We build small stepper motors and slides, and sell them to machine builders who fit them inside dispensers, camera focusers and test rigs.
They are asking for a miniature stepper-driven lead screw stage that arrives ready to bolt in.

1. Usable travel is 50 mm, with a solid stop at each end that survives a stalled run into it.
2. It carries 5 kg when level. Mounted upright it lifts 1 kg and holds it with the power off. It pushes or pulls 10 N along the travel at the load face.
3. It crosses the full travel in 5 seconds.
4. Steps are 0.01 mm or finer, and it returns to a taught position within 0.05 mm.
5. It is no more than 140 mm long, 35 mm wide and 40 mm high without its loose leads, and weighs no more than 350 g with them.
6. Loads bolt on with four M3 screws on a 20 mm square, in at least 5 mm of thread.
7. Customers' plates hold the stage from below with four M4 screws, 15 mm apart across the travel and 54 mm along it, reaching 4 to 5 mm into it. These plates end short of the motor, so leads may leave downwards there.
8. We also sell the motor as a spare, so its face follows NEMA 11: a 22 mm pilot, and four M2.5 threads on a 23 mm square.
9. It runs from customers' 24 V two-phase drivers, set to 0.5 A a phase. The leads must unplug.
10. It works indoors, dry, at up to 30 °C, and may stand at full current all day.
11. Customers add their own limit switches near each end, on brackets with M2.5 screws.
12. We need 1,500 a year. Assembly is by hand at benches, and the tooling budget covers only a few small tools.

The designer's answer:

**What the load asks of the screw**

1. The hard case is upright. The 1 kg load and a carriage of about 0.06 kg weigh 10.4 N. I allow 2 N for wipers and grease, so the screw must give 12.4 N at 10 mm/s. Level, the 5 kg load puts 50 N on the guide and little on the screw.

2. The screw is Tr6 x 1. Its lead angle is atan(1 / (π × 5.5)) = 3.3°. With greased friction of 0.1 on 15° flanks the friction angle is 5.9°, so the load stays up without a brake. A 2 mm lead would run faster, but its angle of 7.3° is above 5.9° and the load could creep down. At 200 steps a turn, 1 mm of lead gives 0.005 mm a step.

3. For driving I take a higher friction of 0.17, at which the screw passes on about a quarter of the motor's work. The torque needed is 12.4 N × 0.001 m / (2π × 0.25) = 0.008 N m. I estimate 0.015 N m from the motor at 400 rpm, which is 23 N at 6.7 mm/s, falling to about 12 N at 15 mm/s. The 10 mm/s target lies between the two.

**Fitting 50 mm of travel into 140 mm**

4. The screw is also the motor's shaft. A separate screw needs a coupling of about 20 mm and a fixed bearing block of about 10 mm. That makes this 126 mm stage 156 mm long, over the limit.

5. A 9 mm ball rail lies on the base under the screw. Its catalogue rating is 1,570 N dynamic against our 50 N. The alternative is two rods beside the screw. Within 35 mm of width they can be about 5 mm thick. Over the 86 mm between the plates, with 25 N on each, they dip 25 × 86³ / (48 × 200,000 × 30.7) = 0.05 mm if simply supported. They must also be set parallel to each other and to the screw. The rail is supported along its length and sets one line.

6. The 32 mm carriage runs between the motor plate at 5 mm and the end bearing's rim at 90.5 mm. That leaves 53.5 mm, or 1.75 mm spare at each end of the stroke. The carriage is longer than the guide block with its screw heads (31.7 mm), so solid metal meets the stops. Its screw holes let it shift 0.2 mm on the block, more than the 0.15 mm to spare at each end. That does no harm, because the block's screw heads face the motor plate's open bore at one end and a plate 0.5 mm behind the bearing's rim at the other. Motor screws and nut screws are sunk below their faces for the same reason.

**Keeping screw, nut and rail in line**

7. The base is a milled 6061 channel with a 5 mm floor and 1.5 mm walls. A groove 9.05 mm wide locates the rail. A 3 mm keyway at each end, on the same centreline, takes a 2.96 mm tongue under each plate. This sets both plate bores over the rail.

8. The nut is black acetal. Its 8.48 mm body sits in an 8.5 mm bore in the carriage, so it needs no setting. The carriage has 0.1 mm of side play on the guide block and is bolted down last, when the screw has centred it. In height the parts must agree by themselves. The nut's 0.05 mm of end play lets the screw lie 0.025 / tan 15° = 0.09 mm off its axis, against an estimated height error of 0.055 mm.

9. The far end of the screw is a 4.97 mm journal that slides in a 5 mm bearing. That bearing only steadies the screw; all thrust goes to the motor.

**A motor that also takes the thrust**

10. The NEMA 11 motor is 28 mm square and 30 mm long. Eight poles and a 50-tooth rotor give 1.8° steps. The rotor is two packs, half a tooth pitch apart, on either side of a ring magnet.

11. The rear bearing stands on the rear cap. At the front, a threaded ring presses a wave washer onto the other bearing. The ring is run in until the washer is flat, then turned back 15°, which is 0.5 × 15/360 = 0.02 mm. The washer then pushes with 28 N, above the 23 N rated thrust. In a stall at 35 N the screw moves 0.02 mm at most. No shims are needed, whatever the stacks measure.

12. Held at full current the windings take 2 × 0.5² × 10 = 5 W when cold and about 7 W when hot. I estimate 115 °C in a 30 °C room, so wire and insulators are class B (130 °C), the insulators in glass-filled nylon.

13. Four coil ends run to a small board inside the rear cap, and its socket opens downwards. The motor stands still, so no cable flexes.

**Making 1,500 a year**

- Base, plates, carriage and motor caps: milled 6061. Sharp edges and no draft suit this number, and no large tools are needed. Each plate's bore, foot and tongue are cut in one set-up.
- Screw, spacers and preload ring: turned 303 stainless steel. The screw's tail is ground.
- Laminations: stamped from 0.5 mm electrical steel. At 45,000 stator and 33,000 rotor sheets a year they earn their dies.
- Nut and insulators: small moulds. One insulator moulding serves both ends of the stator. The nut's pilot and thread are cut afterwards in one chucking.
- Terminal board: routed FR4. Labels: PET film.
- Bought: rail and block, three 695 bearings, magnet, winding wire, wave washer, connector with leads, and screws.

**Assembly and service**

1. Push the insulators into the stator, wind the coils, then fit and stake the board.
2. Press front bearing, spacer, packs with magnet, spacer and rear bearing onto the screw.
3. Close the motor with four tie screws, set and lock the preload ring, then magnetise the rotor.
4. Bolt the motor to its plate while the heads can be reached, and wind on the carriage with its nut.
5. Screw the rail to the base, run the block on, and lower the drive into its keyway.
6. Slide the end plate with its bearing over the screw, and drive the four plate screws from below.
7. Bolt the carriage to its block. Grease, label and plug in the leads.

To change a motor, take off the load and unbolt the stage from its host, because the plate screws are underneath. Then take out the carriage screws and plate screws; the drive lifts out as one unit.

**Check against the brief**

1. Travel: met, 53.5 mm between stops. Stalled runs into them: to be tested, at creeping speed too, where the force may exceed the estimated 35 N.
2. Load: 5 kg level is met on the guide's rating if its centre lies over the carriage; an overhung load is to be tested. Lifting 1 kg and pushing 10 N are to be tested. Holding without power is to be tested, also under vibration; by the sums it needs a friction above tan 3.3° × cos 15° = 0.056.
3. Speed: to be tested; a straight line between the two estimates gives about 19 N at 10 mm/s, against 12.4 N.
4. Steps: met, 0.005 mm. Return within 0.05 mm: to be tested when approached from one side. Missed from either side, because the nut's play alone uses it up. This stays open: the nut needs a sprung half that takes up the play, or the buyer must agree that positions are taught and approached from one side only.
5. Size: met, 126 x 30 x 34.5 mm, plus 0.1 mm for labels. Mass: about 300 g by estimate, to be weighed.
6. Load screws: met, 6 mm of thread.
7. Mounting: met, M4 threads through the 5 mm floor.
8. Motor face: met, a 21.98 mm pilot and four M2.5 threads on a 23 mm square.
9. Supply and plug: met, 0.5 A × 10 Ω = 5 V a phase from 24 V, and the leads end in a plug.
10. Heat: to be tested. The UL1007 leads are rated for only 80 °C and plug into the hot motor, so they must change to 105 °C wire, and the connector's temperature be checked against its rating.
11. Switches: met, two 2.7 mm holes in one wall, 9 mm from each end of the base, with 3.5 mm inside for nut and screw tip.
12. Volume: the processes suit it, but two lamination dies and two moulds must still be quoted against the tooling budget. Assembly time is not costed.

Weak spots still open:
- The air gap is 0.07 mm and the rotor may run 0.06 mm off centre, so the motor caps' spigots must be held closely. Only 0.01 mm is left: fits and runouts must be added up before release, and the gap widened if they need it.
- The load face is level with the end plate's top and 6.5 mm below the motor plate's. A load that overhangs the carriage needs a spacer. The model has none, so the buyer must say whether customers provide it or the carriage is made taller.
- At the extremes of their ±0.015 mm flank bands, a tongue can be 0.02 mm too wide for its keyway and need easing. Bands of ±0.01 mm or a 2.94 mm tongue would end that.
- Rail and screw are greased and open, so the stage needs a clean place, which the buyer has yet to confirm.

design.py (build123d, millimetres) builds the pieces and their assembly, and ends with product, the parts list, where each made piece names the folder of its shop programs. Its other words: bodies: what moves as one, the first standing still; joins: how the copies of a body hold; joints: a tree, each at 0 in the pose drawn; flexible: thin and springy; stops: copies that meet at the end of a range; couples: gears, screws, belts and cables; cables: drawn only; order: each copy with the way it comes from, and how far; show: about six seconds of the product at work; stands: false if it is held, hung or bolted down; mounted: what a wall, door or bench holds; set: formed after fitting; in_place: wound, tied or threaded where it sits; carries: the load of its use; yearly: how many are made in a year; spec: the ratings, loads, sizes and flows of such a product; lead: screwed in along its way; drives: what moves each axis; tools: tool points with their payload; tolerances: datums, sizes and fits that matter, by piece. Part 1 of 2:

FILE: design.py
"""Miniature lead screw stage 28 mm hybrid stepper, Tr6 x 1 screw, size 9 guide, 50 mm stroke."""
import math
from functools import cache

from build123d import *


# x runs across the stage, y along the screw from the motor's face, z up from the underside.
WIDTH = 30
LENGTH = 96
AXIS_Z = 20
LEAD_IN = 0.3

# Screws: thread, pitch, clearance hole, head diameter, head height, key
M1_6 = (1.6, 0.35, 1.7, 2.4, 0.6, 0)
M2_5 = (2.5, 0.45, 2.7, 4.5, 2.5, 2)
M3 = (3, 0.5, 3.4, 5.5, 3, 2.5)
M4 = (4, 0.7, 4.5, 7, 4, 3)
M14_FINE = (14, 0.5)  # of the preload ring
M2_5_CBORE_D, M2_5_CBORE_H = 4.8, 2.7  # for the cap screws of motor and plates

# Base
BASE_H = 13
FLOOR = 5
WALL = 1.5
RAIL_SEAT_Z = 4.5  # a groove that locates the rail and runs out under the plates
RAIL_SEAT_W, RAIL_SEAT_L, RAIL_SEAT_R = 9.05, 91, 2.5
KEYWAY_W, KEYWAY_H = 3, 2  # in line with the rail's seat, for each plate's tongue
MOUNT_X, MOUNT_END = 7.5, 21  # four M4 for the host, whose screws go 4 to 5 deep
SWITCH_HOLE_D, SWITCH_HOLE_END, SWITCH_HOLE_Z = M2_5[2], 9, 9  # for an M2.5 screw with its nut inside the wall
GRADE_LABEL_W, GRADE_LABEL_H, GRADE_LABEL_R, GRADE_LABEL_Y = 15, 10, 2, 81

# Plates
PLATE_T = 5
MOTOR_PLATE_TOP, MOTOR_PLATE_R = 34.5, 2.5
END_PLATE_TOP = 28
TONGUE_W, TONGUE_H, TONGUE_RELIEF_R = KEYWAY_W - 0.04, 1.8, 1.3  # sets the plate's bore over the rail
KEY_BAND = 0.015  # plus or minus, on the flanks of keyways and tongues
FOOT_X, FOOT_END, FOOT_SCREW_L = 7, 2.9, 8  # two cap screws under each plate, their heads 0.2 inside the underside
FOOT_THREAD, FOOT_HOLE = 6.5, 7.5
MOTOR_SCREW_L = 6
END_BEARING_PROUD = 0.5
END_SEAT_D = 12.99  # N7; the bearing lies between the seat's shoulder and the screw's

# Bearing 695ZZ, the same in the motor and the end plate
BEARING_BORE, BEARING_D, BEARING_W = 5, 13, 4
BEARING_INNER_D, BEARING_RIM_D = 7.6, 11.4
BEARING_PITCH_R, BEARING_BALL_D, BEARING_BALLS = 4.4, 2, 8
BEARING_SHOULDER_D = 10  # bears on the outer ring only

# Miniature guide, size 9, to its catalogue's sizes
RAIL_W, RAIL_H, RAIL_PITCH, RAIL_HOLES, RAIL_EDGE = 9, 5.5, 20, 4, 0.2
RAIL_L = 85  # the wipers stay on it at both stops
RAIL_HOLE_D, RAIL_CBORE_D, RAIL_CBORE_H, RAIL_SCREW_L = 3.5, 6, 3.3, 6  # depths
BLOCK_W, BLOCK_TOP, BLOCK_BOTTOM, BLOCK_STEEL_L = 20, 10, 2.2, 20.5
BLOCK_HOLE_X, BLOCK_HOLE_Y, BLOCK_THREAD, BLOCK_HOLE = 7.5, 5, 2.8, 3.5  # depths
RETURN_CAP_L, SEAL_T = 4, 1
SEAL_SCREW_X, SEAL_SCREW_Z, SEAL_SCREW_L = 4.8, 8.3, 7  # length
BALL_D, BALL_Z, BALL_X, BALL_TURN_R, BALLS = 1.6, 3.9, 4.65, 1.5, 32  # two closed circuits
BALL_WAY_D = BALL_D + 0.04

# Carriage
CARRIAGE_L, CARRIAGE_H, CARRIAGE_EDGE = 32, 14, 0.6
CARRIAGE_Y = 62.5
BLOCK_SEAT_W, BLOCK_SEAT_H = BLOCK_W + 0.2, 0.5  # leaves 0.1 each way, in which the screw centres the carriage before it is bolted down
CARRIAGE_Z = RAIL_SEAT_Z + BLOCK_TOP - BLOCK_SEAT_H
LOAD_SQUARE, LOAD_SINK_D, LOAD_THREAD, LOAD_HOLE = 20, 3.8, 6, 6.8  # depths
CARRIAGE_CBORE_D, CARRIAGE_CBORE_H, CARRIAGE_SCREW_L = 6, 3.8, 12  # the tips stay 0.5 short of the end of the block's threads

# Nut: its turned body is a pilot in the carriage's reamed bore, so it needs no setting; the screws only keep it in
FLANGE_W, FLANGE_H, FLANGE_R, FLANGE_T = 22, 9, 3, 2.5  # thickness
FLANGE_GAP = 0.2
NUT_Y = CARRIAGE_Y - CARRIAGE_L / 2
NUT_BORE, NUT_MAJOR_D, NUT_MOUTH_D, NUT_PLAY = 5.2, 6.2, 6.4, 0.05  # Tr6 x 1; this end play lets the screw lie 0.09 off the nut's axis
NUT_SEAT_D, NUT_L = 8.5, 12  # H7
NUT_D = NUT_SEAT_D - 0.02
NUT_SCREW_X, NUT_HEAD_D, NUT_CBORE_D = 7.5, 5, 5.4
NUT_SCREW_L, NUT_HEAD_H, NUT_KEY, NUT_CBORE_H = 5, 1, 1.3, 1.1  # tightened to 0.1 N m: 200 N each, 14 MPa on the acetal
NUT_SCREW_THREAD, NUT_SCREW_HOLE = 4.5, 5.3

# Motor, NEMA 11
MOTOR_W, MOTOR_R, CAP_R, MOTOR_HOLES = 28, 2, 2.5, 23
PILOT_SEAT_D, PILOT_D, PILOT_H = 22, 21.98, 2
FRONT_CAP_L, REAR_CAP_L = 8.5, 6.5
SHEET_T, STATOR_SHEETS = 0.5, 30
STACK_L = SHEET_T * STATOR_SHEETS
STACK_REAR = -FRONT_CAP_L - STACK_L
MOTOR_L = FRONT_CAP_L + STACK_L + REAR_CAP_L
REAR_EDGE_R, REAR_HOLE_D = 1, 6
CORNER_POCKET_R, CORNER_POCKET_H = 2.5, 2.3
CORNER_POCKET_EDGE = 0.3
TIE_SCREW_L, TIE_HEAD_H = 22, 1.7  # JIS B 1111 M2.5, length
CAP_ROOM, CAP_ROOM_R, CAP_ROOM_H = 12.7, 2, 5.5  # octagon round the coils
SPIGOT_D, SPIGOT_H = 16.18, 0.6  # centres each cap in the stator's bore
BOARD_GAP_W, BOARD_GAP_H, SOCKET_GAP_W = 18.6, 3.6, 16.4
SOCKET_RECESS_H, SOCKET_RECESS_Y, SOCKET_RECESS_R = 0.2, 8.2, 1.5  # keeps the rear cap's floor off the socket, so that the cap seats on the stack
LABEL_W, LABEL_H, LABEL_R, LABEL_T, LABEL_DROP = 25.5, 15.5, 1, 0.1, 0.7
WIRING_LABEL_W, WIRING_LABEL_H, WIRING_LABEL_R, WIRING_LABEL_Y = 10, 20, 2, -18.5

# Stator
STATOR_BORE, POLES, POLE_W, POLE_TEETH = 16.2, 8, 2.6, 6
SHOE, YOKE, SLOT_MOUTH = 8.9, 12.5, 0.8  # axis to the back of a pole shoe and to the yoke
HAUNCH = 0.6  # at 45 degrees between pole and shoe, carries the outer teeth's flux
TOOTH_GAP, TOOTH_FLOOR, TOOTH_H = 0.62, 0.5, 0.4  # width of a gap at its mouth and its floor; a tooth is 0.4 of the pitch
LINER_PLAY, LINER_T, LINER_L, LINER_DRAFT = 0.05, 0.95, 7.3, 0.5
SADDLE_T, FENCE_H, LINER_MOUTH = 0.8, 2.6, 1.2
PEG_R, PEG_ANGLE, PEG_D, PEG_H, POST_D = 12.2, 22.5, 1.3, 1.8, 1.6
PEG_HEAD_D, PEG_HEAD_H = 2, 0.4  # as staked over the board
COIL_BUILD, COIL_WIRE, COIL_TURNS = 1.6, 0.16, 65
PHASE_AMPS, PHASE_OHMS = 0.5, 10  # four coils in series, 12 m of wire
# Held at full current in a 25 C room, the winding reaches about 110 C; its wire and the glass-filled insulators are class B, 130 C.

# Rotor: two bonded packs, pressed on the shaft
AIR_GAP = 0.07
ROTOR_D, ROTOR_TEETH, ROTOR_SHEETS = STATOR_BORE - 2 * AIR_GAP, 50, 11
ROTOR_BORE = 4.99  # honed, 0.015 tight on the shaft
INDEX_D, INDEX_R = 1.5, 5  # two holes for the pins of the stacking jig and the press
TOOTH_ANGLE = 360 / ROTOR_TEETH
GRIND_STOCK = 0.05  # a side, on the packs' bores and the rotor's rim, which are finished to the air gap
MAGNET_D, MAGNET_BORE, MAGNET_T = 15, 5.1, 1.5
SPACER_D, SPACER_BORE, SPACER_L = 7, 5.1, 2
ROTOR_L = 2 * ROTOR_SHEETS * SHEET_T + MAGNET_T
ROTOR_Y = -FRONT_CAP_L - STACK_L / 2
FRONT_BEARING_Y = ROTOR_Y + ROTOR_L / 2 + SPACER_L + BEARING_W
REAR_BEARING_Y = 2 * ROTOR_Y - FRONT_BEARING_Y
END_BEARING_Y = LENGTH - PLATE_T - END_BEARING_PROUD

# Thrust: the rear bearing stands on the rear cap; a threaded ring in the front cap closes up the front bearing over a wave washer.
# The ring is run in until the washer is flat, turned back 15 degrees and locked, whatever the stacks' lengths.
# The washer then holds the screw still against 28 N, more than the rated thrust; beyond that the ring stops it after 0.02.
REAR_FLOOR, REAR_RELIEF_H = MOTOR_L + REAR_BEARING_Y, 0.5
WAVE_D, WAVE_BORE, WAVE_T, WAVES = 12.7, 10, 0.25, 3
WAVE_FREE, WAVE_GAP, WAVE_NEWTONS = 0.5, 0.27, 28  # 31 N and 1100 MPa when flat
RING_L, RING_BORE, RING_NOSE_D, RING_NOSE_L = 5, 7, 12.8, 1.5
RING_PIN_D, RING_PIN_R, RING_PIN_H = 1.5, 5.1, 2  # for a tubular pin driver that goes over the screw
RING_THREAD, RING_HOLE = 4.5, 5.3  # from the pilot's face; the ring can go 0.5 further in
RING_Y = FRONT_BEARING_Y + WAVE_GAP

# Lead screw Tr6 x 1, right-handed
SCREW_D, LEAD, THREAD_H, ROOT_W, THREAD_ANGLE = 6, 1, 0.5, 0.34, 30  # the root's width
FLANK = math.tan(math.radians(THREAD_ANGLE / 2))
TAIL_D = 5.005  # ground k5, presses into the motor's bearings and the rotor's packs
UNDERCUT_W = 0.8  # lets the wheel run out at the collar
COLLAR_END, RELIEF_D, THREAD_START = -1, 4.8, 1.5
THREAD_END = END_BEARING_Y - 0.6  # stays off the end bearing, whatever the motor's stacks measure
JOURNAL_D, SCREW_END = 4.97, 95  # slides in the end bearing

# Terminal board and its Molex Pico-Lock connector; it hangs low, so the host ends or is cut away under the motor
BOARD_T, BOARD_BORE_R, BOARD_RIM, BOARD_TOP = 0.8, 8.25, 12.5, -2.5
BOARD_TAB_W, BOARD_TAB_END, BOARD_HOLE_D = 18.2, -17.45, 1.5
COIL_PADS = {"B+": (-9.1, -5), "A+": (-8, -6.8), "A-": (8, -6.8), "B-": (9.1, -5)}
SOCKET_W, SOCKET_L, SOCKET_H, SOCKET_MOUTH = 16, 7.6, 2, -17
PLUG_W, PLUG_L, PLUG_T, PLUG_GRIP, PIN_PITCH, WAYS = 12.3, 6, 1.65, 2, 2, 6
BOARD_Y = STACK_REAR - FENCE_H

# Leads, UL1007 AWG 26: colour and way of the plug
WIRE_D = 1.3
LEADS = {"B+": ("#c8252c", 2), "A+": ("#1c1c1e", 3), "B-": ("#1f3fb0", 5), "A-": ("#0f8a78", 6)}
HANK_AT, HANK_ANGLE = (75, -19), 22

TRAVEL = (PLATE_T + CARRIAGE_L / 2 - CARRIAGE_Y, END_BEARING_Y - CARRIAGE_L / 2 - CARRIAGE_Y)
BOTTOM = (Align.CENTER, Align.CENTER, Align.MIN)
TOP = (Align.CENTER, Align.CENTER, Align.MAX)


def pattern(x, y):
    return [(i * x, j * y) for i, j in ((1, 1), (-1, 1), (-1, -1), (1, -1))]


def polar(r, angle):
    return r * math.cos(math.radians(angle)), r * math.sin(math.radians(angle))


def way_x(way):
    """Where a way of the connector lies across the motor."""
    return PIN_PITCH * (way - (WAYS + 1) / 2)


def nut_groove_width(radius):
    """The screw's tooth at that radius, and the end play."""
    return LEAD - ROOT_W - 2 * (radius - SCREW_D / 2 + THREAD_H) * FLANK + NUT_PLAY


RAIL_YS = [LENGTH / 2 + RAIL_PITCH * (k - (RAIL_HOLES - 1) / 2) for k in range(RAIL_HOLES)]
FOOT_HOLES = [(x, LENGTH / 2 + y) for x, y in pattern(FOOT_X, LENGTH / 2 - FOOT_END)]
MOUNT_HOLES = [(x, LENGTH / 2 + y) for x, y in pattern(MOUNT_X, LENGTH / 2 - MOUNT_END)]
SWITCH_YS = [SWITCH_HOLE_END, LENGTH - SWITCH_HOLE_END]
MOTOR_CORNERS = pattern(MOTOR_HOLES / 2, MOTOR_HOLES / 2)
BLOCK_HOLES = pattern(BLOCK_HOLE_X, BLOCK_HOLE_Y)
LOAD_HOLES = pattern(LOAD_SQUARE / 2, LOAD_SQUARE / 2)
NUT_HOLES = [(-NUT_SCREW_X, 0), (NUT_SCREW_X, 0)]
PEGS = [polar(PEG_R, -PEG_ANGLE), polar(PEG_R, 180 + PEG_ANGLE)]
INDEX_HOLES = [(0, -INDEX_R), (0, INDEX_R)]
RING_PINS = [(-RING_PIN_R, 0), (RING_PIN_R, 0)]
POLE_ANGLES = [k * 360 / POLES for k in range(POLES)]
SLOT_ANGLES = [a + 180 / POLES for a in POLE_ANGLES]


def rims(part, diameter, z):
    """The round edges of that diameter at that height."""
    return [e for e in part.edges().filter_by(GeomType.CIRCLE) if abs(2 * e.radius - diameter) < 1e-3 and abs(e.arc_center.Z - z) < 1e-3 and abs(e.normal().Z) > 0.99]


# ---------------------------------------------------------------- stage

def make_base():
    with BuildPart() as base:
        Box(WIDTH, LENGTH, BASE_H, align=(Align.CENTER, Align.MIN, Align.MIN))
        with BuildSketch(Plane.XY.offset(FLOOR)):  # channel, and a step for each plate
            with Locations((0, LENGTH / 2)):
                Rectangle(WIDTH - 2 * WALL, LENGTH)
            with Locations((0, PLATE_T / 2), (0, LENGTH - PLATE_T / 2)):
                Rectangle(WIDTH, PLATE_T)
        extrude(amount=BASE_H, mode=Mode.SUBTRACT)
        with BuildSketch(Plane.XY.offset(RAIL_SEAT_Z)):
            with Locations((0, LENGTH / 2)):
                RectangleRounded(RAIL_SEAT_W, RAIL_SEAT_L, RAIL_SEAT_R)
        extrude(amount=FLOOR, mode=Mode.SUBTRACT)
        with BuildSketch(Plane.XY.offset(FLOOR - KEYWAY_H)):
            with Locations((0, 0), (0, LENGTH)):
                SlotCenterToCenter(2 * PLATE_T, KEYWAY_W, rotation=90)
                RegularPolygon(KEYWAY_W / 2 + LEAD_IN, 4)  # lead-in
        extrude(amount=FLOOR, mode=Mode.SUBTRACT)
        with Locations([(0, y, RAIL_SEAT_Z) for y in RAIL_YS]):
            Hole(M3[0] / 2)
        with Locations([(x, y, FLOOR) for x, y in MOUNT_HOLES]):
            CounterSinkHole(M4[0] / 2, M4[0] / 2 + LEAD_IN, counter_sink_angle=90)
        with Locations([Location((x, y, 0), (180, 0, 0)) for x, y in FOOT_HOLES]):
            CounterBoreHole(M2_5[2] / 2, M2_5_CBORE_D / 2, M2_5_CBORE_H)
        with BuildSketch(Plane.YZ.offset(WIDTH / 2)):  # for limit switch brackets
            with Locations([(y, SWITCH_HOLE_Z) for y in SWITCH_YS]):
                Circle(SWITCH_HOLE_D / 2)
        extrude(amount=-WALL, mode=Mode.SUBTRACT)
    return base.part


def plate_outline(top):
    """About the screw's axis, with the tongue under the foot and a relief for the cutter on each side of it."""
    with BuildSketch() as outline:
        with Locations((0, FLOOR - AXIS_Z)):
            Rectangle(WIDTH, top - FLOOR, align=(Align.CENTER, Align.MIN))
            Rectangle(TONGUE_W, TONGUE_H, align=(Align.CENTER, Align.MAX))
            with GridLocations(TONGUE_W + 2 * TONGUE_RELIEF_R, 1, 2, 1):
                Circle(TONGUE_RELIEF_R, mode=Mode.SUBTRACT)
        chamfer(outline.vertices().group_by(Axis.Y)[0], LEAD_IN)
    return outline.sketch


def make_motor_plate():
    """z = 0 is the motor's side."""
    blank = plate_outline(MOTOR_PLATE_TOP)
    with BuildPart() as plate:
        with BuildSketch() as outline:
            add(blank)
            fillet(outline.vertices().group_by(Axis.Y)[-1], MOTOR_PLATE_R)
            Circle(PILOT_SEAT_D / 2, mode=Mode.SUBTRACT)  # NEMA 11 pilot
        extrude(amount=PLATE_T)
        chamfer(rims(plate, PILOT_SEAT_D, 0), LEAD_IN)
        with Locations([(x, y, PLATE_T) for x, y in MOTOR_CORNERS]):
            CounterBoreHole(M2_5[2] / 2, M2_5_CBORE_D / 2, M2_5_CBORE_H)
        with BuildSketch(Plane.XZ):  # tapped from the foot through to the bore
            with Locations((-FOOT_X, FOOT_END), (FOOT_X, FOOT_END)):
                Circle(M2_5[0] / 2)
        extrude(amount=AXIS_Z - FLOOR, mode=Mode.SUBTRACT)
    return plate.part


def make_end_plate():
    """z = 0 is the outer side."""
    outline = plate_outline(END_PLATE_TOP)
    with BuildPart() as plate:
        extrude(outline, PLATE_T)
        with Locations((0, 0, PLATE_T)):
            CounterBoreHole(BEARING_SHOULDER_D / 2, END_SEAT_D / 2, BEARING_W - END_BEARING_PROUD)
        chamfer(rims(plate, END_SEAT_D, PLATE_T), LEAD_IN)
        with BuildSketch(Plane.XZ.offset(AXIS_Z - FLOOR)):
            with Locations((-FOOT_X, FOOT_END), (FOOT_X, FOOT_END)):
                Circle(M2_5[0] / 2)
        extrude(amount=-FOOT_HOLE, mode=Mode.SUBTRACT)
    return plate.part


def make_carriage():
    """The origin is the middle of the underside."""
    with BuildPart() as carriage:
        Box(WIDTH, CARRIAGE_L, CARRIAGE_H, align=BOTTOM)
        chamfer(carriage.edges().group_by(Axis.Z)[-1], CARRIAGE_EDGE)
        Box(BLOCK_SEAT_W, CARRIAGE_L, BLOCK_SEAT_H, align=BOTTOM, mode=Mode.SUBTRACT)
        with Locations([(x, y, CARRIAGE_H) for x, y in BLOCK_HOLES]):  # the pattern of a size 9 block
            CounterBoreHole(M3[2] / 2, CARRIAGE_CBORE_D / 2, CARRIAGE_CBORE_H)
        with Locations([(x, y, CARRIAGE_H) for x, y in LOAD_HOLES]):
            CounterSinkHole(M3[0] / 2, LOAD_SINK_D / 2, LOAD_HOLE, 90)
        face = Plane((0, -CARRIAGE_L / 2, AXIS_Z - CARRIAGE_Z), x_dir=(1, 0, 0), z_dir=(0, -1, 0))
        with BuildSketch(face):
            RectangleRounded(FLANGE_W + 2 * FLANGE_GAP, FLANGE_H + 2 * FLANGE_GAP, FLANGE_R + FLANGE_GAP)
        extrude(amount=-FLANGE_T, mode=Mode.SUBTRACT)
        with Locations(face.offset(-FLANGE_T)):
            CounterSinkHole(NUT_SEAT_D / 2, NUT_SEAT_D / 2 + LEAD_IN, CARRIAGE_L, 90)
            with Locations(NUT_HOLES):
                Hole(M2_5[0] / 2, NUT_SCREW_HOLE)
    return carriage.part


def thread_groove(root, depth, width):
    """One turn of a trapezoidal groove, that wide at the radius root; it opens outward, or inward if depth is negative."""
    mouth = width / 2 + abs(depth) * FLANK
    with BuildPart() as groove:
        with BuildLine() as turn:
            Helix(LEAD, LEAD, SCREW_D / 2)
        with BuildSketch(Plane.XZ):
            Polygon((root, -width / 2), (root + depth, -mouth), (root + depth, mouth), (root, width / 2), align=None)
        sweep(path=turn.line, is_frenet=True)
    return groove.part


def nut_blank():
    """Without its bore; z = 0 is the flange's outer face."""
    with BuildPart() as blank:
        with BuildSketch():
            RectangleRounded(FLANGE_W, FLANGE_H, FLANGE_R)
        extrude(amount=FLANGE_T)
        chamfer(blank.edges().group_by(Axis.Z)[-1], FLANGE_GAP)
        Cylinder(NUT_D / 2, NUT_L, align=BOTTOM)
        chamfer(rims(blank, NUT_D, NUT_L), LEAD_IN)
        with Locations([Location((x, y, 0), (180, 0, 0)) for x, y in NUT_HOLES]):
            CounterBoreHole(M2_5[2] / 2, NUT_CBORE_D / 2, NUT_CBORE_H)
    return blank.part


def make_nut():
    blank, groove = nut_blank(), thread_groove(NUT_MAJOR_D / 2, -THREAD_H - 0.1, nut_groove_width(NUT_MAJOR_D / 2))
    with BuildPart() as nut:
        add(blank)
        with Locations(Location((0, 0, 0), (180, 0, 0)), (0, 0, NUT_L)):
            CounterSinkHole(NUT_BORE / 2, NUT_MOUTH_D / 2, NUT_L / 2, 90)
        with Locations([(0, 0, (THREAD_START - NUT_Y) % LEAD + k * LEAD) for k in range(-2, round(NUT_L / LEAD) + 1)]):
            add(groove, mode=Mode.SUBTRACT)
    return nut.part


def make_lead_screw():
    """The motor's shaft and the screw in one; z = 0 is the motor's face."""
    tail, crest, relief, journal = TAIL_D / 2, SCREW_D / 2, RELIEF_D / 2, JOURNAL_D / 2
    groove = thread_groove(crest - THREAD_H, THREAD_H + 0.1, ROOT_W)
    with BuildPart() as screw:
        with BuildSketch(Plane.XZ):
            Polygon((0, REAR_BEARING_Y), (tail - LEAD_IN, REAR_BEARING_Y), (tail, REAR_BEARING_Y + LEAD_IN),
                    (tail, FRONT_BEARING_Y - UNDERCUT_W), (relief, FRONT_BEARING_Y - UNDERCUT_W), (relief, FRONT_BEARING_Y),
                    (crest, FRONT_BEARING_Y), (crest, COLLAR_END), (relief, COLLAR_END), (relief, THREAD_START), (crest, THREAD_START + crest - relief),
                    (crest, THREAD_END - crest + journal), (journal, THREAD_END), (journal, SCREW_END - LEAD_IN), (journal - LEAD_IN, SCREW_END), (0, SCREW_END), align=None)
        revolve(axis=Axis.Z)
        turns = math.ceil((THREAD_END - THREAD_START) / LEAD) + 1
        with Locations([(0, 0, THREAD_START + (k - 0.5) * LEAD) for k in range(turns)]):
            add(groove, mode=Mode.SUBTRACT)
    return screw.part


# ---------------------------------------------------------------- motor

def cap_blank(length, bearing_floor):
    """What both caps share: z = 0 is the outer face; coil room, spigot and bearing pocket face the stator."""
    with BuildPart() as cap:
        with BuildSketch():
            RectangleRounded(MOTOR_W, MOTOR_W, CAP_R)
        extrude(amount=length)
        with BuildSketch(Plane.XY.offset(length)) as room:
            RegularPolygon(CAP_ROOM, POLES, major_radius=False, rotation=180 / POLES)
            fillet(room.vertices(), CAP_ROOM_R)
        extrude(amount=-CAP_ROOM_H, mode=Mode.SUBTRACT)
        chamfer(cap.faces().sort_by(Axis.Z)[-1].inner_wires()[0].edges(), LEAD_IN)
        Cylinder(SPIGOT_D / 2, length + SPIGOT_H, align=BOTTOM)
        with Locations((0, 0, bearing_floor)):
            Cylinder(BEARING_D / 2, length + SPIGOT_H, align=BOTTOM, mode=Mode.SUBTRACT)
        chamfer(rims(cap, BEARING_D, length + SPIGOT_H) + rims(cap, SPIGOT_D, length + SPIGOT_H), LEAD_IN)
    return cap.part


def make_front_cap():
    blank = cap_blank(FRONT_CAP_L, 0)
    with BuildPart() as cap:
        add(blank)
        Cylinder(PILOT_D / 2, PILOT_H, align=TOP)  # NEMA 11 pilot
        chamfer(rims(cap, PILOT_D, -PILOT_H), LEAD_IN)
        with Locations(Location((0, 0, -PILOT_H), (180, 0, 0))):  # tapped for the preload ring
            CounterSinkHole(M14_FINE[0] / 2, M14_FINE[0] / 2 + LEAD_IN, RING_HOLE, 90)
        with Locations(MOTOR_CORNERS):  # tapped through, for tie screws from behind and mounting screws from the front
            Hole(M2_5[0] / 2)
    return cap.part


def make_rear_cap():
    blank = cap_blank(REAR_CAP_L, REAR_FLOOR)
    with BuildPart() as cap:
        add(blank)
        fillet(cap.edges().group_by(Axis.Z)[0], REAR_EDGE_R)
        with Locations((0, 0, REAR_FLOOR)):
            CounterBoreHole(REAR_HOLE_D / 2, BEARING_SHOULDER_D / 2, REAR_RELIEF_H, REAR_FLOOR)
        with Locations(MOTOR_CORNERS):
            Hole(M2_5[2] / 2)
        with BuildSketch():  # open pockets for the tie screws' heads
            size = 4 * CORNER_POCKET_R
            centre = MOTOR_HOLES / 2 - CORNER_POCKET_R + size / 2
            with Locations(pattern(centre, centre)):
                RectangleRounded(size, size, CORNER_POCKET_R)
        extrude(amount=CORNER_POCKET_H, mode=Mode.SUBTRACT)
        for corner in pattern(centre, centre):  # their eased rims
            for z, wider in ((0, CORNER_POCKET_EDGE), (2 * CORNER_POCKET_EDGE, -CORNER_POCKET_EDGE)):
                with BuildSketch(Plane.XY.offset(z)), Locations(corner):
                    RectangleRounded(size + 2 * wider, size + 2 * wider, CORNER_POCKET_R + wider)
            loft(mode=Mode.SUBTRACT)
        for width, depth in ((BOARD_GAP_W, BOARD_GAP_H), (SOCKET_GAP_W, CAP_ROOM_H)):  # way out for board and socket
            with BuildSketch(Plane.XY.offset(REAR_CAP_L)):
                with Locations((0, -SPIGOT_D / 2 - 0.2)):
                    Rectangle(width, MOTOR_W / 2, align=(Align.CENTER, Align.MAX))
            extrude(amount=-depth, mode=Mode.SUBTRACT)
        with BuildSketch(Plane.XY.offset(REAR_CAP_L - CAP_ROOM_H)):  # recess over the socket
            with Locations((0, -SOCKET_RECESS_Y)):
                RectangleRounded(SOCKET_GAP_W, MOTOR_W / 2, SOCKET_RECESS_R, align=(Align.CENTER, Align.MAX))
        extrude(amount=-SOCKET_RECESS_H, mode=Mode.SUBTRACT)
    return cap.part


def tooth_gap(way, reach=TOOTH_H):
    """The corners of a gap between two teeth, about its mouth; it is sunk along x by way, and opens that far beyond the mouth."""
    mouth = TOOTH_GAP / 2 + reach * (TOOTH_GAP - TOOTH_FLOOR) / 2 / TOOTH_H
    return [(way * x, way * y) for x, y in ((-reach, -mouth), (TOOTH_H, -TOOTH_FLOOR / 2), (TOOTH_H, TOOTH_FLOOR / 2), (-reach, mouth))]


def make_stator_sheet():
    with BuildPart() as sheet:
        with BuildSketch():
            RectangleRounded(MOTOR_W, MOTOR_W, MOTOR_R)
            RegularPolygon(YOKE, POLES, major_radius=False, rotation=180 / POLES, mode=Mode.SUBTRACT)
            RegularPolygon(SHOE, POLES, major_radius=False, rotation=180 / POLES)
            with PolarLocations((SHOE + YOKE) / 2, POLES):
                Rectangle(YOKE - SHOE + 1, POLE_W)
            with PolarLocations(SHOE, POLES):  # haunches
                RegularPolygon(POLE_W / 2 + HAUNCH, 4)
            Circle(STATOR_BORE / 2, mode=Mode.SUBTRACT)
            with PolarLocations(SHOE, POLES, 180 / POLES):
                Rectangle(3, SLOT_MOUTH, mode=Mode.SUBTRACT)
            for angle in POLE_ANGLES:
                span = (POLE_TEETH - 2) * TOOTH_ANGLE
                with PolarLocations(STATOR_BORE / 2, POLE_TEETH - 1, angle - span / 2, span, endpoint=True):
                    Polygon(*tooth_gap(1), align=None, mode=Mode.SUBTRACT)
            with Locations(MOTOR_CORNERS):
                Circle(M2_5[2] / 2, mode=Mode.SUBTRACT)
        extrude(amount=SHEET_T)
    return sheet.part


def make_rotor_sheet():
    """The index holes stand a quarter pitch off a tooth gap, so a pack that is turned over on the same pins is offset by half a pitch."""
    with BuildPart() as sheet:
        with BuildSketch():
            Circle(ROTOR_D / 2)
            with PolarLocations(ROTOR_D / 2, ROTOR_TEETH, 90 + TOOTH_ANGLE / 4):
                Polygon(*tooth_gap(-1), align=None, mode=Mode.SUBTRACT)
            Circle(ROTOR_BORE / 2, mode=Mode.SUBTRACT)
            with Locations(INDEX_HOLES):
                Circle(INDEX_D / 2, mode=Mode.SUBTRACT)
        extrude(amount=SHEET_T)
    return sheet.part


@cache
def make_front_insulator():
    """z = 0 lies on the stack; the liners reach down into the slots, the fences hold the coils."""
    outer, inner, pole = YOKE - LINER_PLAY, SHOE + LINER_PLAY, POLE_W + 2 * LINER_PLAY
    with BuildSketch() as fences:
        for apothem, mode in ((outer, Mode.ADD), (outer - LINER_T, Mode.SUBTRACT), (inner + LINER_T, Mode.ADD), (inner, Mode.SUBTRACT)):
            RegularPolygon(apothem, POLES, major_radius=False, rotation=180 / POLES, mode=mode)
        with PolarLocations(SHOE + 1, POLES, 180 / POLES):
            Rectangle(3, LINER_MOUTH, mode=Mode.SUBTRACT)
    with BuildSketch() as saddles:
        add(fences.sketch)
        with PolarLocations((outer + inner) / 2, POLES):
            Rectangle(outer - inner, pole + 2 * LINER_T)
    with BuildSketch() as liners:
        add(saddles.sketch)
        with PolarLocations((outer + inner) / 2, POLES):
            Rectangle(outer - inner + 1, pole, mode=Mode.SUBTRACT)
        with PolarLocations(SHOE, POLES):  # room for the haunches
            RegularPolygon(POLE_W / 2 + HAUNCH + LINER_PLAY * math.sqrt(2), 4, mode=Mode.SUBTRACT)
    with BuildPart() as insulator:
        extrude(saddles.sketch, SADDLE_T)
        extrude(fences.sketch, FENCE_H)
        extrude([-face for face in liners.faces()], LINER_L, taper=LINER_DRAFT)
        with BuildSketch():  # two posts with pegs for the board
            for x, y in PEGS:
                with Locations(Location((x, y), math.degrees(math.atan2(y, x)))):
                    SlotCenterPoint((0.25, 0), (0.1, 0), POST_D)
        extrude(amount=FENCE_H)
        with Locations([(x, y, FENCE_H) for x, y in PEGS]):
            Cylinder(PEG_D / 2, PEG_H, align=BOTTOM)
        chamfer(rims(insulator, PEG_D, FENCE_H + PEG_H), 0.2)
    return insulator.part


def make_rear_insulator():
    """The same moulding, with its pegs staked over the board."""
    moulding = make_front_insulator()
    with BuildPart() as insulator:
        add(moulding)
        with Locations([(x, y, FENCE_H + BOARD_T) for x, y in PEGS]):
            Cylinder(PEG_HEAD_D / 2, PEG_H, align=BOTTOM, mode=Mode.SUBTRACT)
            Cylinder(PEG_HEAD_D / 2, PEG_HEAD_H, align=BOTTOM)
    return insulator.part


def make_coil():
    """Wound round a pole that lies along x; the origin is the middle of the stack."""
    start, width = SHOE + LINER_PLAY + LINER_T, YOKE - SHOE - 2 * (LINER_PLAY + LINER_T)
    core = (POLE_W + 2 * (LINER_PLAY + LINER_T), STACK_L + 2 * SADDLE_T)
    with BuildPart() as coil:
        with BuildSketch(Plane.YZ.offset(start)):
            RectangleRounded(core[0] + 2 * COIL_BUILD, core[1] + 2 * COIL_BUILD, COIL_BUILD + 0.6)
            Rectangle(*core, mode=Mode.SUBTRACT)
        extrude(amount=width)
        fillet([edge for face in coil.faces().filter_by(Axis.X) for edge in face.outer_wire().edges()], 0.4)
    return coil.part


def make_magnet():
    with BuildPart() as magnet:
        Cylinder(MAGNET_D / 2, MAGNET_T)
        Hole(MAGNET_BORE / 2)
    return magnet.part


def make_spacer():
    with BuildPart() as spacer:
        Cylinder(SPACER_D / 2, SPACER_L, align=BOTTOM)
        Hole(SPACER_BORE / 2)
    return spacer.part


def make_wave_washer():
    """Drawn at its free height, as far into the bearing as into the preload ring, which it presses apart."""
    steps, rise = 8 * WAVES, (WAVE_FREE - WAVE_T) / 2
    edges = [Edge.make_spline([Vector(*polar(d / 2, 360 * k / steps), (WAVE_GAP - WAVE_T) / 2 + rise * math.cos(2 * math.pi * WAVES * k / steps)) for k in range(steps)], periodic=True)
             for d in (WAVE_D, WAVE_BORE)]
    with BuildPart() as washer:
        extrude(Face.make_surface_from_curves(*edges), WAVE_T, dir=(0, 0, 1))
    return washer.part


def make_preload_ring():
    """z = 0 bears on the wave washer."""
    with BuildPart() as ring:
        Cylinder(RING_NOSE_D / 2, RING_NOSE_L, align=BOTTOM)
        with Locations((0, 0, RING_NOSE_L)):
            Cylinder(M14_FINE[0] / 2, RING_L - RING_NOSE_L, align=BOTTOM)
        chamfer(rims(ring, RING_NOSE_D, 0) + rims(ring, M14_FINE[0], RING_NOSE_L) + rims(ring, M14_FINE[0], RING_L), LEAD_IN)
        Hole(RING_BORE / 2)
        with Locations([(x, y, RING_L) for x, y in RING_PINS]):
            Hole(RING_PIN_D / 2, RING_PIN_H)
    return ring.part


def make_terminal_board():
    with BuildPart() as board:
        with BuildSketch() as outline:
            RegularPolygon(BOARD_RIM, POLES, major_radius=False, rotation=180 / POLES)
            Rectangle(BOARD_TAB_W, -BOARD_TAB_END, align=(Align.CENTER, Align.MAX))
            Circle(BOARD_BORE_R, mode=Mode.SUBTRACT)
            with Locations((0, BOARD_TOP)):
                Rectangle(MOTOR_W, MOTOR_W, align=(Align.CENTER, Align.MIN), mode=Mode.SUBTRACT)
            fillet(outline.vertices(), 0.6)
            with Locations(PEGS):
                Circle(BOARD_HOLE_D / 2, mode=Mode.SUBTRACT)
        extrude(amount=BOARD_T)
    return board.part


def make_socket():
    """z = 0 lies on the board, the mouth is at y = 0."""
    corner = (Align.CENTER, Align.MIN, Align.MIN)
    with BuildPart() as socket:
        Box(SOCKET_W, SOCKET_L, SOCKET_H, align=corner)
        Box(PLUG_W + 0.1, PLUG_L, PLUG_T + 0.05, align=corner, mode=Mode.SUBTRACT)
        Box(PLUG_W + 0.1, PLUG_GRIP, SOCKET_H, align=corner, mode=Mode.SUBTRACT)
        with Locations((PIN_PITCH, 0, 0)):  # keyway
            Box(0.6, PLUG_L, SOCKET_H, align=corner, mode=Mode.SUBTRACT)
    return socket.part


def make_plug():
    corner = (Align.CENTER, Align.MIN, Align.MIN)
    with BuildPart() as plug:
        Box(PLUG_W, PLUG_L, PLUG_T, align=corner)
        Box(PLUG_W, PLUG_GRIP, SOCKET_H, align=corner)
        with Locations((PIN_PITCH, 0, 0)):  # key
            Box(0.5, PLUG_L, SOCKET_H, align=corner)
        with BuildSketch(Plane.XZ):
            with Locations((0, SOCKET_H / 2)), GridLocations(PIN_PITCH, 1, WAYS, 1):
                Circle(WIRE_D / 2 + 0.05)
        extrude(amount=0.3 - PLUG_GRIP, mode=Mode.SUBTRACT)
    return plug.part


def make_rating_label():
    with BuildPart() as label:
        with BuildSketch():
            RectangleRounded(LABEL_W, LABEL_H, LABEL_R)
        extrude(amount=LABEL_T)
    return label.part


def make_wiring_label():
    with BuildPart() as label:
        with BuildSketch():
            RectangleRounded(WIRING_LABEL_H, WIRING_LABEL_W, WIRING_LABEL_R)
        extrude(amount=LABEL_T)
    return label.part


def make_grade_label():
    with BuildPart() as label:
        with BuildSketch():
            RectangleRounded(GRADE_LABEL_H, GRADE_LABEL_W, GRADE_LABEL_R)
        extrude(amount=LABEL_T)
    return label.part


# ---------------------------------------------------------------- bearings and guide

def make_bearing_inner():
    with BuildPart() as ring:
        Cylinder(BEARING_INNER_D / 2, BEARING_W, align=BOTTOM)
        Hole(BEARING_BORE / 2)
        with Locations((0, 0, BEARING_W / 2)):  # raceway
            Torus(BEARING_PITCH_R, BEARING_BALL_D / 2 + 0.01, mode=Mode.SUBTRACT)
    return ring.part


def make_bearing_outer():
    with BuildPart() as ring:  # one piece with its balls and its two shields
        Cylinder(BEARING_D / 2, BEARING_W, align=BOTTOM)
        chamfer(ring.edges().filter_by(GeomType.CIRCLE), 0.15)
        Hole(BEARING_INNER_D / 2 + 0.05)
        for face in (Plane.XY.offset(BEARING_W), Plane.YX):
            with BuildSketch(face):
                Circle(BEARING_RIM_D / 2)
            extrude(amount=-0.2, mode=Mode.SUBTRACT)
            with BuildSketch(face):
                Circle(BEARING_RIM_D / 2 - 0.4)
                Circle(BEARING_RIM_D / 2 - 0.8, mode=Mode.SUBTRACT)
            extrude(amount=-0.45, mode=Mode.SUBTRACT)
        with Locations((0, 0, BEARING_W / 2)):
            Cylinder(BEARING_PITCH_R + 0.6, BEARING_BALL_D + 0.2, mode=Mode.SUBTRACT)
            with PolarLocations(BEARING_PITCH_R, BEARING_BALLS, 10):
                Sphere(BEARING_BALL_D / 2)
    return ring.part


def make_rail():
    with BuildPart() as rail:
        with BuildSketch(Plane.XZ) as section:
            Rectangle(RAIL_W, RAIL_H, align=(Align.CENTER, Align.MIN))
            chamfer(section.vertices(), RAIL_EDGE)
            with Locations((-BALL_X, BALL_Z), (BALL_X, BALL_Z)):
                Circle(BALL_WAY_D / 2, mode=Mode.SUBTRACT)
        extrude(amount=RAIL_L / 2, both=True)
        with Locations([(0, y - LENGTH / 2, RAIL_H) for y in RAIL_YS]):
            CounterBoreHole(RAIL_HOLE_D / 2, RAIL_CBORE_D / 2, RAIL_CBORE_H)
    return rail.part


def block_section(inset, play):
    """The outline of the guide block's pieces about the rail, whose seat is y = 0."""
    with BuildSketch() as section:
        with Locations((0, BLOCK_BOTTOM)):
            Rectangle(BLOCK_W - 2 * inset, BLOCK_TOP - BLOCK_BOTTOM - inset, align=(Align.CENTER, Align.MIN))
        chamfer(section.vertices(), 0.4)
        Rectangle(RAIL_W + 2 * play, 2 * (RAIL_H + play), mode=Mode.SUBTRACT)
    return section.sketch


SEAL_HOLES = [(-SEAL_SCREW_X, SEAL_SCREW_Z), (SEAL_SCREW_X, SEAL_SCREW_Z)]


def make_block():
    section = block_section(0, 0.3)
    with BuildPart() as block:
        with BuildSketch(Plane.XZ):
            add(section)
            with Locations([(side * x, BALL_Z) for side in (-1, 1) for x in (BALL_X, BALL_X + 2 * BALL_TURN_R)]):
                Circle(BALL_WAY_D / 2, mode=Mode.SUBTRACT)
        extrude(amount=BLOCK_STEEL_L / 2, both=True)
        with Locations([(x, y, BLOCK_TOP) for x, y in BLOCK_HOLES]):
            Hole(M3[0] / 2, BLOCK_HOLE)
        for way in (-1, 1):
            with BuildSketch(Plane.XZ.offset(way * BLOCK_STEEL_L / 2)):
                with Locations(SEAL_HOLES):
                    Circle(M1_6[0] / 2)
            extrude(amount=-3 * way, mode=Mode.SUBTRACT)
    return block.part


def make_return_cap():
    """z = 0 lies on the steel block; each side has a half-round way that turns the balls."""
    section = block_section(0.2, 0.3)
    with BuildPart() as cap:
        extrude(section, RETURN_CAP_L)
        with Locations([Location((side * (BALL_X + BALL_TURN_R), BALL_Z, 0), (90, 0, 0)) for side in (-1, 1)]):
            Torus(BALL_TURN_R, BALL_WAY_D / 2, mode=Mode.SUBTRACT)
        with Locations(SEAL_HOLES):
            Hole(M1_6[2] / 2)
    return cap.part


def make_end_seal():
    section = block_section(0.2, 0.05)
    with BuildPart() as seal:
        with BuildSketch():
            add(section)
            with Locations((-BALL_X, BALL_Z), (BALL_X, BALL_Z)):
                Circle(BALL_D / 2 - 0.05)
            with Locations(SEAL_HOLES):
                Circle(M1_6[2] / 2, mode=Mode.SUBTRACT)
            with Locations((0, SEAL_SCREW_Z)):  # grease hole
                Circle(0.5, mode=Mode.SUBTRACT)
        extrude(amount=SEAL_T)
    return seal.part


def make_ball_circuit():
    """A full row of balls: along the rail, round one cap, back through the block and round the other cap."""
    half, centres = BLOCK_STEEL_L + math.pi * BALL_TURN_R, []
    for k in range(BALLS // 2):
        run = 2 * half * k / BALLS
        turn = max(run - BLOCK_STEEL_L, 0) / BALL_TURN_R
        x, y = -BALL_TURN_R * math.cos(turn), min(run, BLOCK_STEEL_L) - BLOCK_STEEL_L / 2 + BALL_TURN_R * math.sin(turn)
        centres += [(x, y), (-x, -y)]
    with BuildPart() as circuit:
        with Locations(centres):  # drawn as one piece
            Sphere(BALL_D / 2, rotation=(0, 45, 0))
    return circuit.part


# ---------------------------------------------------------------- screws

def make_cap_screw(size, length):
    """ISO 4762."""
    d, _, _, head_d, head_h, key = size
    with BuildPart() as screw:
        Cylinder(head_d / 2, head_h, align=BOTTOM)
        Cylinder(d / 2, length, align=TOP)
        chamfer(rims(screw, head_d, head_h) + rims(screw, d, -length), d / 10)
        with BuildSketch(Plane.XY.offset(head_h)):
            RegularPolygon(key / 2, 6, major_radius=False)
        extrude(amount=-0.55 * head_h, mode=Mode.SUBTRACT)
    return screw.part


def cross_recess(span):
    with BuildPart() as recess:
        Cone(span / 6, span / 2, span / 2, align=TOP)
        with BuildSketch():
            Rectangle(span, span / 4)
            Rectangle(span / 4, span)
            Rectangle(span / 2.5, span / 2.5, rotation=45)
        extrude(amount=-span, mode=Mode.INTERSECT)
    return recess.part


def make_pan_screw(size, length, head_h):
    d, head_d = size[0], size[3]
    recess = cross_recess(0.6 * head_d)
    with BuildPart() as screw:
        Cylinder(head_d / 2, head_h, align=BOTTOM)
        Cylinder(d / 2, length, align=TOP)
        fillet(rims(screw, head_d, head_h), 0.7 * head_h)
        chamfer(rims(screw, d, -length), d / 10)
        with Locations((0, 0, head_h)):
            add(recess, mode=Mode.SUBTRACT)
    return screw.part


def make_low_head_screw(size, length, head_d, head_h, key):
    d = size[0]
    with BuildPart() as screw:
        Cylinder(head_d / 2, head_h, align=BOTTOM)
        Cylinder(d / 2, length, align=TOP)
        chamfer(rims(screw, head_d, head_h) + rims(screw, d, -length), d / 10)
        with BuildSketch(Plane.XY.offset(head_h)):
            RegularPolygon(key / 2, 6, major_radius=False)
        extrude(amount=-key, mode=Mode.SUBTRACT)
    return screw.part


# ---------------------------------------------------------------- places

def forward(y, x=0, z=AXIS_Z):
    """A piece's z points along the screw, its y up."""
    return Location(Plane((x, y, z), x_dir=(-1, 0, 0), z_dir=(0, 1, 0)))


def rearward(y, x=0, z=AXIS_Z):
    """A piece's z points to the motor's rear, its y up."""
    return Location(Plane((x, y, z), x_dir=(1, 0, 0), z_dir=(0, -1, 0)))

ENDS = [(rearward, -1), (forward, 1)]
BEARING_PLACES = [rearward(FRONT_BEARING_Y), forward(REAR_BEARING_Y), forward(END_BEARING_Y)]
SOCKET_PLACE = rearward(BOARD_Y - BOARD_T, z=AXIS_Z + SOCKET_MOUTH)

if __name__ == "__main__":
    stator_sheet, rotor_sheet, coil, spacer = make_stator_sheet(), make_rotor_sheet(), make_coil(), make_spacer()
    inner, outer, return_cap, end_seal, balls = make_bearing_inner(), make_bearing_outer(), make_return_cap(), make_end_seal(), make_ball_circuit()
    rail_screw, carriage_screw, motor_screw = make_cap_screw(M3, RAIL_SCREW_L), make_cap_screw(M3, CARRIAGE_SCREW_L), make_cap_screw(M2_5, MOTOR_SCREW_L)
    tie_screw, seal_screw = make_pan_screw(M2_5, TIE_SCREW_L, TIE_HEAD_H), make_pan_screw(M1_6, SEAL_SCREW_L, M1_6[4])
    foot_screw, nut_screw = make_cap_screw(M2_5, FOOT_SCREW_L), make_low_head_screw(M2_5, NUT_SCREW_L, NUT_HEAD_D, NUT_HEAD_H, NUT_KEY)
    assembly = Compound(children=[
        Location() * make_base(),  # Base-1
        forward(0) * make_motor_plate(),  # Motor plate-1
        rearward(LENGTH) * make_end_plate(),  # End plate-1
        *[Location((x, y, M2_5_CBORE_H), (180, 0, 0)) * foot_screw for x, y in FOOT_HOLES],  # Plate screw
        Location((0, LENGTH / 2, RAIL_SEAT_Z)) * make_rail(),  # Rail-1
        *[Location((0, y, RAIL_SEAT_Z + RAIL_H - RAIL_CBORE_H)) * rail_screw for y in RAIL_YS],  # Rail screw
        Location((0, CARRIAGE_Y, RAIL_SEAT_Z)) * make_block(),  # Guide block-1
        *[face(CARRIAGE_Y + way * BLOCK_STEEL_L / 2, z=RAIL_SEAT_Z) * return_cap for face, way in ENDS],  # Return cap
        *[face(CARRIAGE_Y + way * (BLOCK_STEEL_L / 2 + RETURN_CAP_L), z=RAIL_SEAT_Z) * end_seal for face, way in ENDS],  # End seal
        *[face(CARRIAGE_Y + way * (BLOCK_STEEL_L / 2 + RETURN_CAP_L + SEAL_T), x, RAIL_SEAT_Z + z) * seal_screw for face, way in ENDS for x, z in SEAL_HOLES],  # Seal screw
        *[Location((side * (BALL_X + BALL_TURN_R), CARRIAGE_Y, RAIL_SEAT_Z + BALL_Z)) * balls for side in (-1, 1)],  # Ball circuit
        Location((0, CARRIAGE_Y, CARRIAGE_Z)) * make_carriage(),  # Carriage-1
        *[Location((x, CARRIAGE_Y + y, CARRIAGE_Z + CARRIAGE_H - CARRIAGE_CBORE_H)) * carriage_screw for x, y in BLOCK_HOLES],  # Carriage screw
        forward(NUT_Y) * make_nut(),  # Nut-1
        *[rearward(NUT_Y + NUT_CBORE_H, x) * nut_screw for x, _ in NUT_HOLES],  # Nut screw
        forward(0) * make_lead_screw(),  # Lead screw-1
        *[place * inner for place in BEARING_PLACES],  # Bearing inner ring
        *[place * outer for place in BEARING_PLACES],  # Bearing outer ring
        *[face(ROTOR_Y + way * ROTOR_L / 2) * spacer for face, way in ENDS[::-1]],  # Spacer
        *[forward(ROTOR_Y + ROTOR_L / 2 - (k + 1) * SHEET_T) * rotor_sheet for k in range(ROTOR_SHEETS)],  # Rotor lamination
        *[rearward(ROTOR_Y - MAGNET_T / 2 - k * SHEET_T) * rotor_sheet for k in range(ROTOR_SHEETS)],  # Rotor lamination
        forward(ROTOR_Y) * make_magnet(),  # Rotor magnet-1
        rearward(0) * make_front_cap(),  # Front cap-1
        *[rearward(-FRONT_CAP_L - k * SHEET_T) * stator_sheet for k in range(STATOR_SHEETS)],  # Stator lamination
        forward(-FRONT_CAP_L) * make_front_insulator(),  # Front insulator-1
        rearward(STACK_REAR) * make_rear_insulator(),  # Rear insulator-1
        *[rearward(ROTOR_Y) * Rot(0, 0, angle) * coil for angle in POLE_ANGLES],  # Stator coil
        rearward(BOARD_Y) * make_terminal_board(),  # Terminal board-1
        SOCKET_PLACE * make_socket(),  # Socket-1
        SOCKET_PLACE * make_plug(),  # Plug-1
        forward(FRONT_BEARING_Y) * make_wave_washer(),  # Wave washer-1
        forward(RING_Y) * make_preload_ring(),  # Preload ring-1
        forward(-MOTOR_L) * make_rear_cap(),  # Rear cap-1
        *[rearward(CORNER_POCKET_H - MOTOR_L, x, AXIS_Z + z) * tie_screw for x, z in MOTOR_CORNERS],  # Tie screw
        *[forward(PLATE_T - M2_5_CBORE_H, x, AXIS_Z + z) * motor_screw for x, z in MOTOR_CORNERS],  # Motor screw
        rearward(-MOTOR_L, z=AXIS_Z - LABEL_DROP) * make_rating_label(),  # Rating label-1
        Location((-MOTOR_W / 2, WIRING_LABEL_Y, AXIS_Z), (0, -90, 0)) * make_wiring_label(),  # Wiring label-1
        Location((-WIDTH / 2, GRADE_LABEL_Y, BASE_H / 2), (0, -90, 0)) * make_grade_label(),  # Grade label-1
    ])


# ---------------------------------------------------------------- wiring

def cable(d, finish, points):
    """A cable on the frame; at each point it runs the way from the point before to the point after."""
    points = [Vector(p) for p in points]
    ways = [((b - a).normalized() + (c - b).normalized()).normalized() for a, b, c in zip(points, points[1:], points[2:])]
    ways = [(points[1] - points[0]).normalized(), *ways, (points[-1] - points[-2]).normalized()]
    return {"d": d, "finish": finish, "through": [["frame", [round(v, 2) for v in p], [round(v, 3) for v in w]] for p, w in zip(points, ways)]}


def in_hank(along, across, z):
    """The turns are squeezed at the tie and fan out upward toward both ends."""
    (ax, ay), (bx, by) = polar(along, HANK_ANGLE), polar(across, HANK_ANGLE + 90)
    return HANK_AT[0] + ax + bx, HANK_AT[1] + ay + by, z + (z - WIRE_D / 2) * abs(along) / (50 if along < 0 else 100)


# Each lead from the plug to the hank, its layer in the three turns of the hank, and its free end
LEAD_RUNS = {
    "B+": ([(0, -29, 1), (5, -31, 0.7), (12, -31, 1.6), (21, -29.3, 3), (30, -27, 3), (42, -26.8, 2), (51, -29, 1.6), (57, -29.6, 1.5)], (3, 3, 1), [(94, -23.3, 3), (106, -24.2, 2)]),
    "A+": ([(2, -28.3, 0.9), (7, -29.6, 0.7), (20, -28, 1), (32, -26, 0.8), (43, -25.3, 0.7), (54, -28, 0.7)], (0, 2, 3), [(94, -22.5, 1.5), (106.5, -25, 0.7)]),
    "B-": ([(4.5, -29, 1.2), (6.5, -31.7, 1.9), (11, -32.3, 3.5), (21, -29.8, 4.5), (33, -28.8, 4), (45, -30.7, 3), (53.5, -33, 2.2), (58.5, -31.8, 2)], (2, 1, 2), [(90, -18.5, 5), (104.5, -19.2, 2)]),
    "A-": ([(7, -28.8, 1.2), (7.8, -32, 0.7), (8, -34.6, 1.4), (11, -33.5, 2.5), (22, -30.8, 3), (34, -29.7, 2.5), (44, -30.6, 1.5), (55, -33.6, 0.7), (60, -33.4, 0.7)], (1, 0, 0), [(92, -20.5, 3), (103, -23.5, 1.4)]),
}
HANK_TURNS = [(38.5, 8.5, 25), (35.5, 6.5, 23.5), (31, 4.5, 21.5)]  # reach and half width of the wide end, reach of the narrow end
TIP_L = 6


def lead(name):
    colour, way = LEADS[name]
    run, layers, end = LEAD_RUNS[name]
    x, y, z = way_x(way), BOARD_Y - BOARD_T - SOCKET_H / 2, AXIS_Z + SOCKET_MOUTH
    points, step = [(x, y, z + 1.5), (x, y, z), *run], WIRE_D + 0.05
    for k, ((reach, half, back), layer) in enumerate(zip(HANK_TURNS, layers)):
        waist, z, far = (len(HANK_TURNS) - k - 0.5) * step, (layer + 0.55) * step, reach - 1.5 + layer
        points += [in_hank(*p) for p in ((0, -waist, z), (0.5 * far, -0.7 * half - 0.7, z), (far - half, -half, z), (far - 0.3 * half, -0.7 * half, z), (far, 0, z), (far - 0.3 * half, 0.7 * half, z),
                                         (far - half, half, z), (0.5 * far, 0.7 * half + 0.7, z), (0, waist, z), (4 - back, 4 - k / 2, z), (-back, 0.5, z), (4 - back, k / 2 - 3, z))]
    points += [in_hank(0, (way - 4.5) * step / 1.3, 4.55 * step), *end]
    tip = Vector(points[-1]) + (Vector(points[-1]) - Vector(points[-2])).normalized() * TIP_L
    return [cable(WIRE_D, colour + " plastic", points), cable(0.5, "tin", [points[-1], (tip.X, tip.Y, max(tip.Z, 0.3))])]


def twist_tie():
    ring = [(-5, 1.5), (-5, 5), (-2.5, 7.8), (2.5, 7.8), (5, 5), (5, 1.5)]
    turns = [cable(1.6, "#333335 plastic", [in_hank(along, across, z) for across, z in ring]) for along in (-1.8, 1.8)]
    return turns + [cable(2, "#48484a plastic", [in_hank(-1.8, -5.5, 2), in_hank(1, -6, 6), in_hank(4, -7, 4), (88, -24.6, 2), (96.5, -24.5, 1)])]


def winding_wires():
    """The links between the coils of a phase, over the front end turns, and the four ends that go to the board."""
    r, rise = (SHOE + YOKE) / 2, STACK_L / 2 + SADDLE_T + COIL_BUILD

    def at(angle, y, out=0):
        x, z = polar(r + out, angle)
        return x, y, AXIS_Z + z

    wires = []
    for start, stop, out in ((225, 135, -0.4), (135, 45, -0.4), (45, -45, -0.4), (180, 90, 0), (90, -90, 0.4), (-90, 0, 0)):
        count = abs(stop - start) // 15
        wires.append(cable(COIL_WIRE, "copper", [at(start + (stop - start) * k / count, ROTOR_Y + rise + (0.5 if 0 < k < count else 0), out) for k in range(count + 1)]))
    for name, angle in (("A+", 225), ("A-", -45), ("B+", 185), ("B-", -5)):
        x, z = COIL_PADS[name]
        wires.append(cable(COIL_WIRE, "copper", [at(angle, ROTOR_Y - rise), (x, BOARD_Y + 0.1, AXIS_Z + z)]))
    return wires


# ---------------------------------------------------------------- product

def copies(name, count, first=1):
    return [f"{name}-{k}" for k in range(first, first + count)]


def thread(size, start, end, male=False):
    return {"male": male, "d": size[0], "pitch": size[1], "from": list(start), "to": list(end)}


def put(names, way, travel):
    return {"put": [names] if isinstance(names, str) else names, "from": way, "travel": travel}


UP, DOWN, FRONT, REAR = [0, 0, 1], [0, 0, -1], [0, 1, 0], [0, -1, 0]
ALLOY, NYLON, BLACK = "aluminium 6061-T6", "PA6-GF30", "#232326 anodised aluminium"
GUIDE = f"miniature ball guide size 9, standard block, rail {RAIL_W} x {RAIL_H} x {RAIL_L}"
CONNECTOR = "Molex Pico-Lock 2.0 connector, 6 ways"
STATOR, ROTOR = copies("Stator lamination", STATOR_SHEETS), copies("Rotor lamination", 2 * ROTOR_SHEETS)
PACKS = {"front pack": ROTOR[:ROTOR_SHEETS], "rear pack": ROTOR[ROTOR_SHEETS:]}
COILS = copies("Stator coil", POLES)
BLOCK = ["Guide block-1", *copies("Return cap", 2), *copies("End seal", 2), *copies("Seal screw", 4), *copies("Ball circuit", 2)]

product = {
    "name": "Lead screw stage",
    "yearly": 1500,
    "pieces": {
        "Base": {"folder": "base", "material": ALLOY, "finish": BLACK},
        "Motor plate": {"folder": "motor_plate", "material": ALLOY, "finish": BLACK},
        "End plate": {"folder": "end_plate", "material": ALLOY, "finish": BLACK},
        "Carriage": {"folder": "carriage", "material": ALLOY, "finish": BLACK},
        "Nut": {"folder": "nut", "material": "acetal (POM)", "finish": "#202022 plastic"},
        "Lead screw": {"folder": "lead_screw", "material": "stainless steel 303", "finish": "stainless steel"},
        "Front cap": {"folder": "front_cap", "material": ALLOY, "finish": "#202023 paint", "threads": [thread(M14_FINE, (0, 0, -PILOT_H), (0, 0, RING_THREAD - PILOT_H))]},
        "Preload ring": {"folder": "preload_ring", "material": "stainless steel 303", "finish": "stainless steel", "threads": [thread(M14_FINE, (0, 0, RING_NOSE_L), (0, 0, RING_L), True)]},
        "Rear cap": {"folder": "rear_cap", "material": ALLOY, "finish": "#202023 paint"},
        "Stator lamination": {"folder": "stator_lamination", "material": "electrical steel M400-50A", "finish": "blackened steel"},
        "Rotor lamination": {"folder": "rotor_lamination", "material": "electrical steel M400-50A", "finish": "steel"},
        "Front insulator": {"folder": "front_insulator", "material": NYLON, "finish": "#ece8dc plastic"},
        "Rear insulator": {"folder": "rear_insulator", "material": NYLON, "finish": "#ece8dc plastic", "set": True},
        "Spacer": {"folder": "spacer", "material": "stainless steel 303", "finish": "stainless steel"},
        "Terminal board": {"folder": "terminal_board", "material": "FR4", "finish": "green"},
        "Rating label": {"folder": "rating_label", "material": "PET", "finish": "#e6e6e6 plastic"},
        "Wiring label": {"folder": "wiring_label", "material": "PET", "finish": "#e6e6e6 plastic"},
        "Grade label": {"folder": "grade_label", "material": "PET", "finish": "#2a86d6 plastic"},
        "Stator coil": {"bought": f"enamelled copper wire {COIL_WIRE} mm, {COIL_TURNS} turns, stepper winding {PHASE_AMPS} A", "material": "copper", "finish": "copper", "grams": 0.6},
        "Rotor magnet": {"bought": f"NdFeB N42SH ring magnet {MAGNET_D} x {MAGNET_BORE} x {MAGNET_T}, axial grain, unmagnetised", "material": "steel", "finish": "nickel", "grams": 1.8},
        "Wave washer": {"bought": f"wave washer for bearing preload {WAVE_D} x {WAVE_BORE} x {WAVE_T}, free height {WAVE_FREE}, {WAVE_NEWTONS} N at {WAVE_GAP}", "material": "spring steel",
                        "finish": "blackened steel", "flexible": True, "grams": 0.09},
        "Bearing inner ring": {"bought": "BEARING 695"},
        "Bearing outer ring": {"bought": "BEARING 695"},
        "Socket": {"bought": CONNECTOR, "material": "PA6", "finish": "#e4dfd8 plastic", "grams": 0.3},
        "Plug": {"bought": CONNECTOR, "material": "PA6", "finish": "#e4dfd8 plastic", "grams": 0.2},
        "Rail": {"bought": GUIDE, "material": "bearing steel 100Cr6", "finish": "steel", "grams": 28},
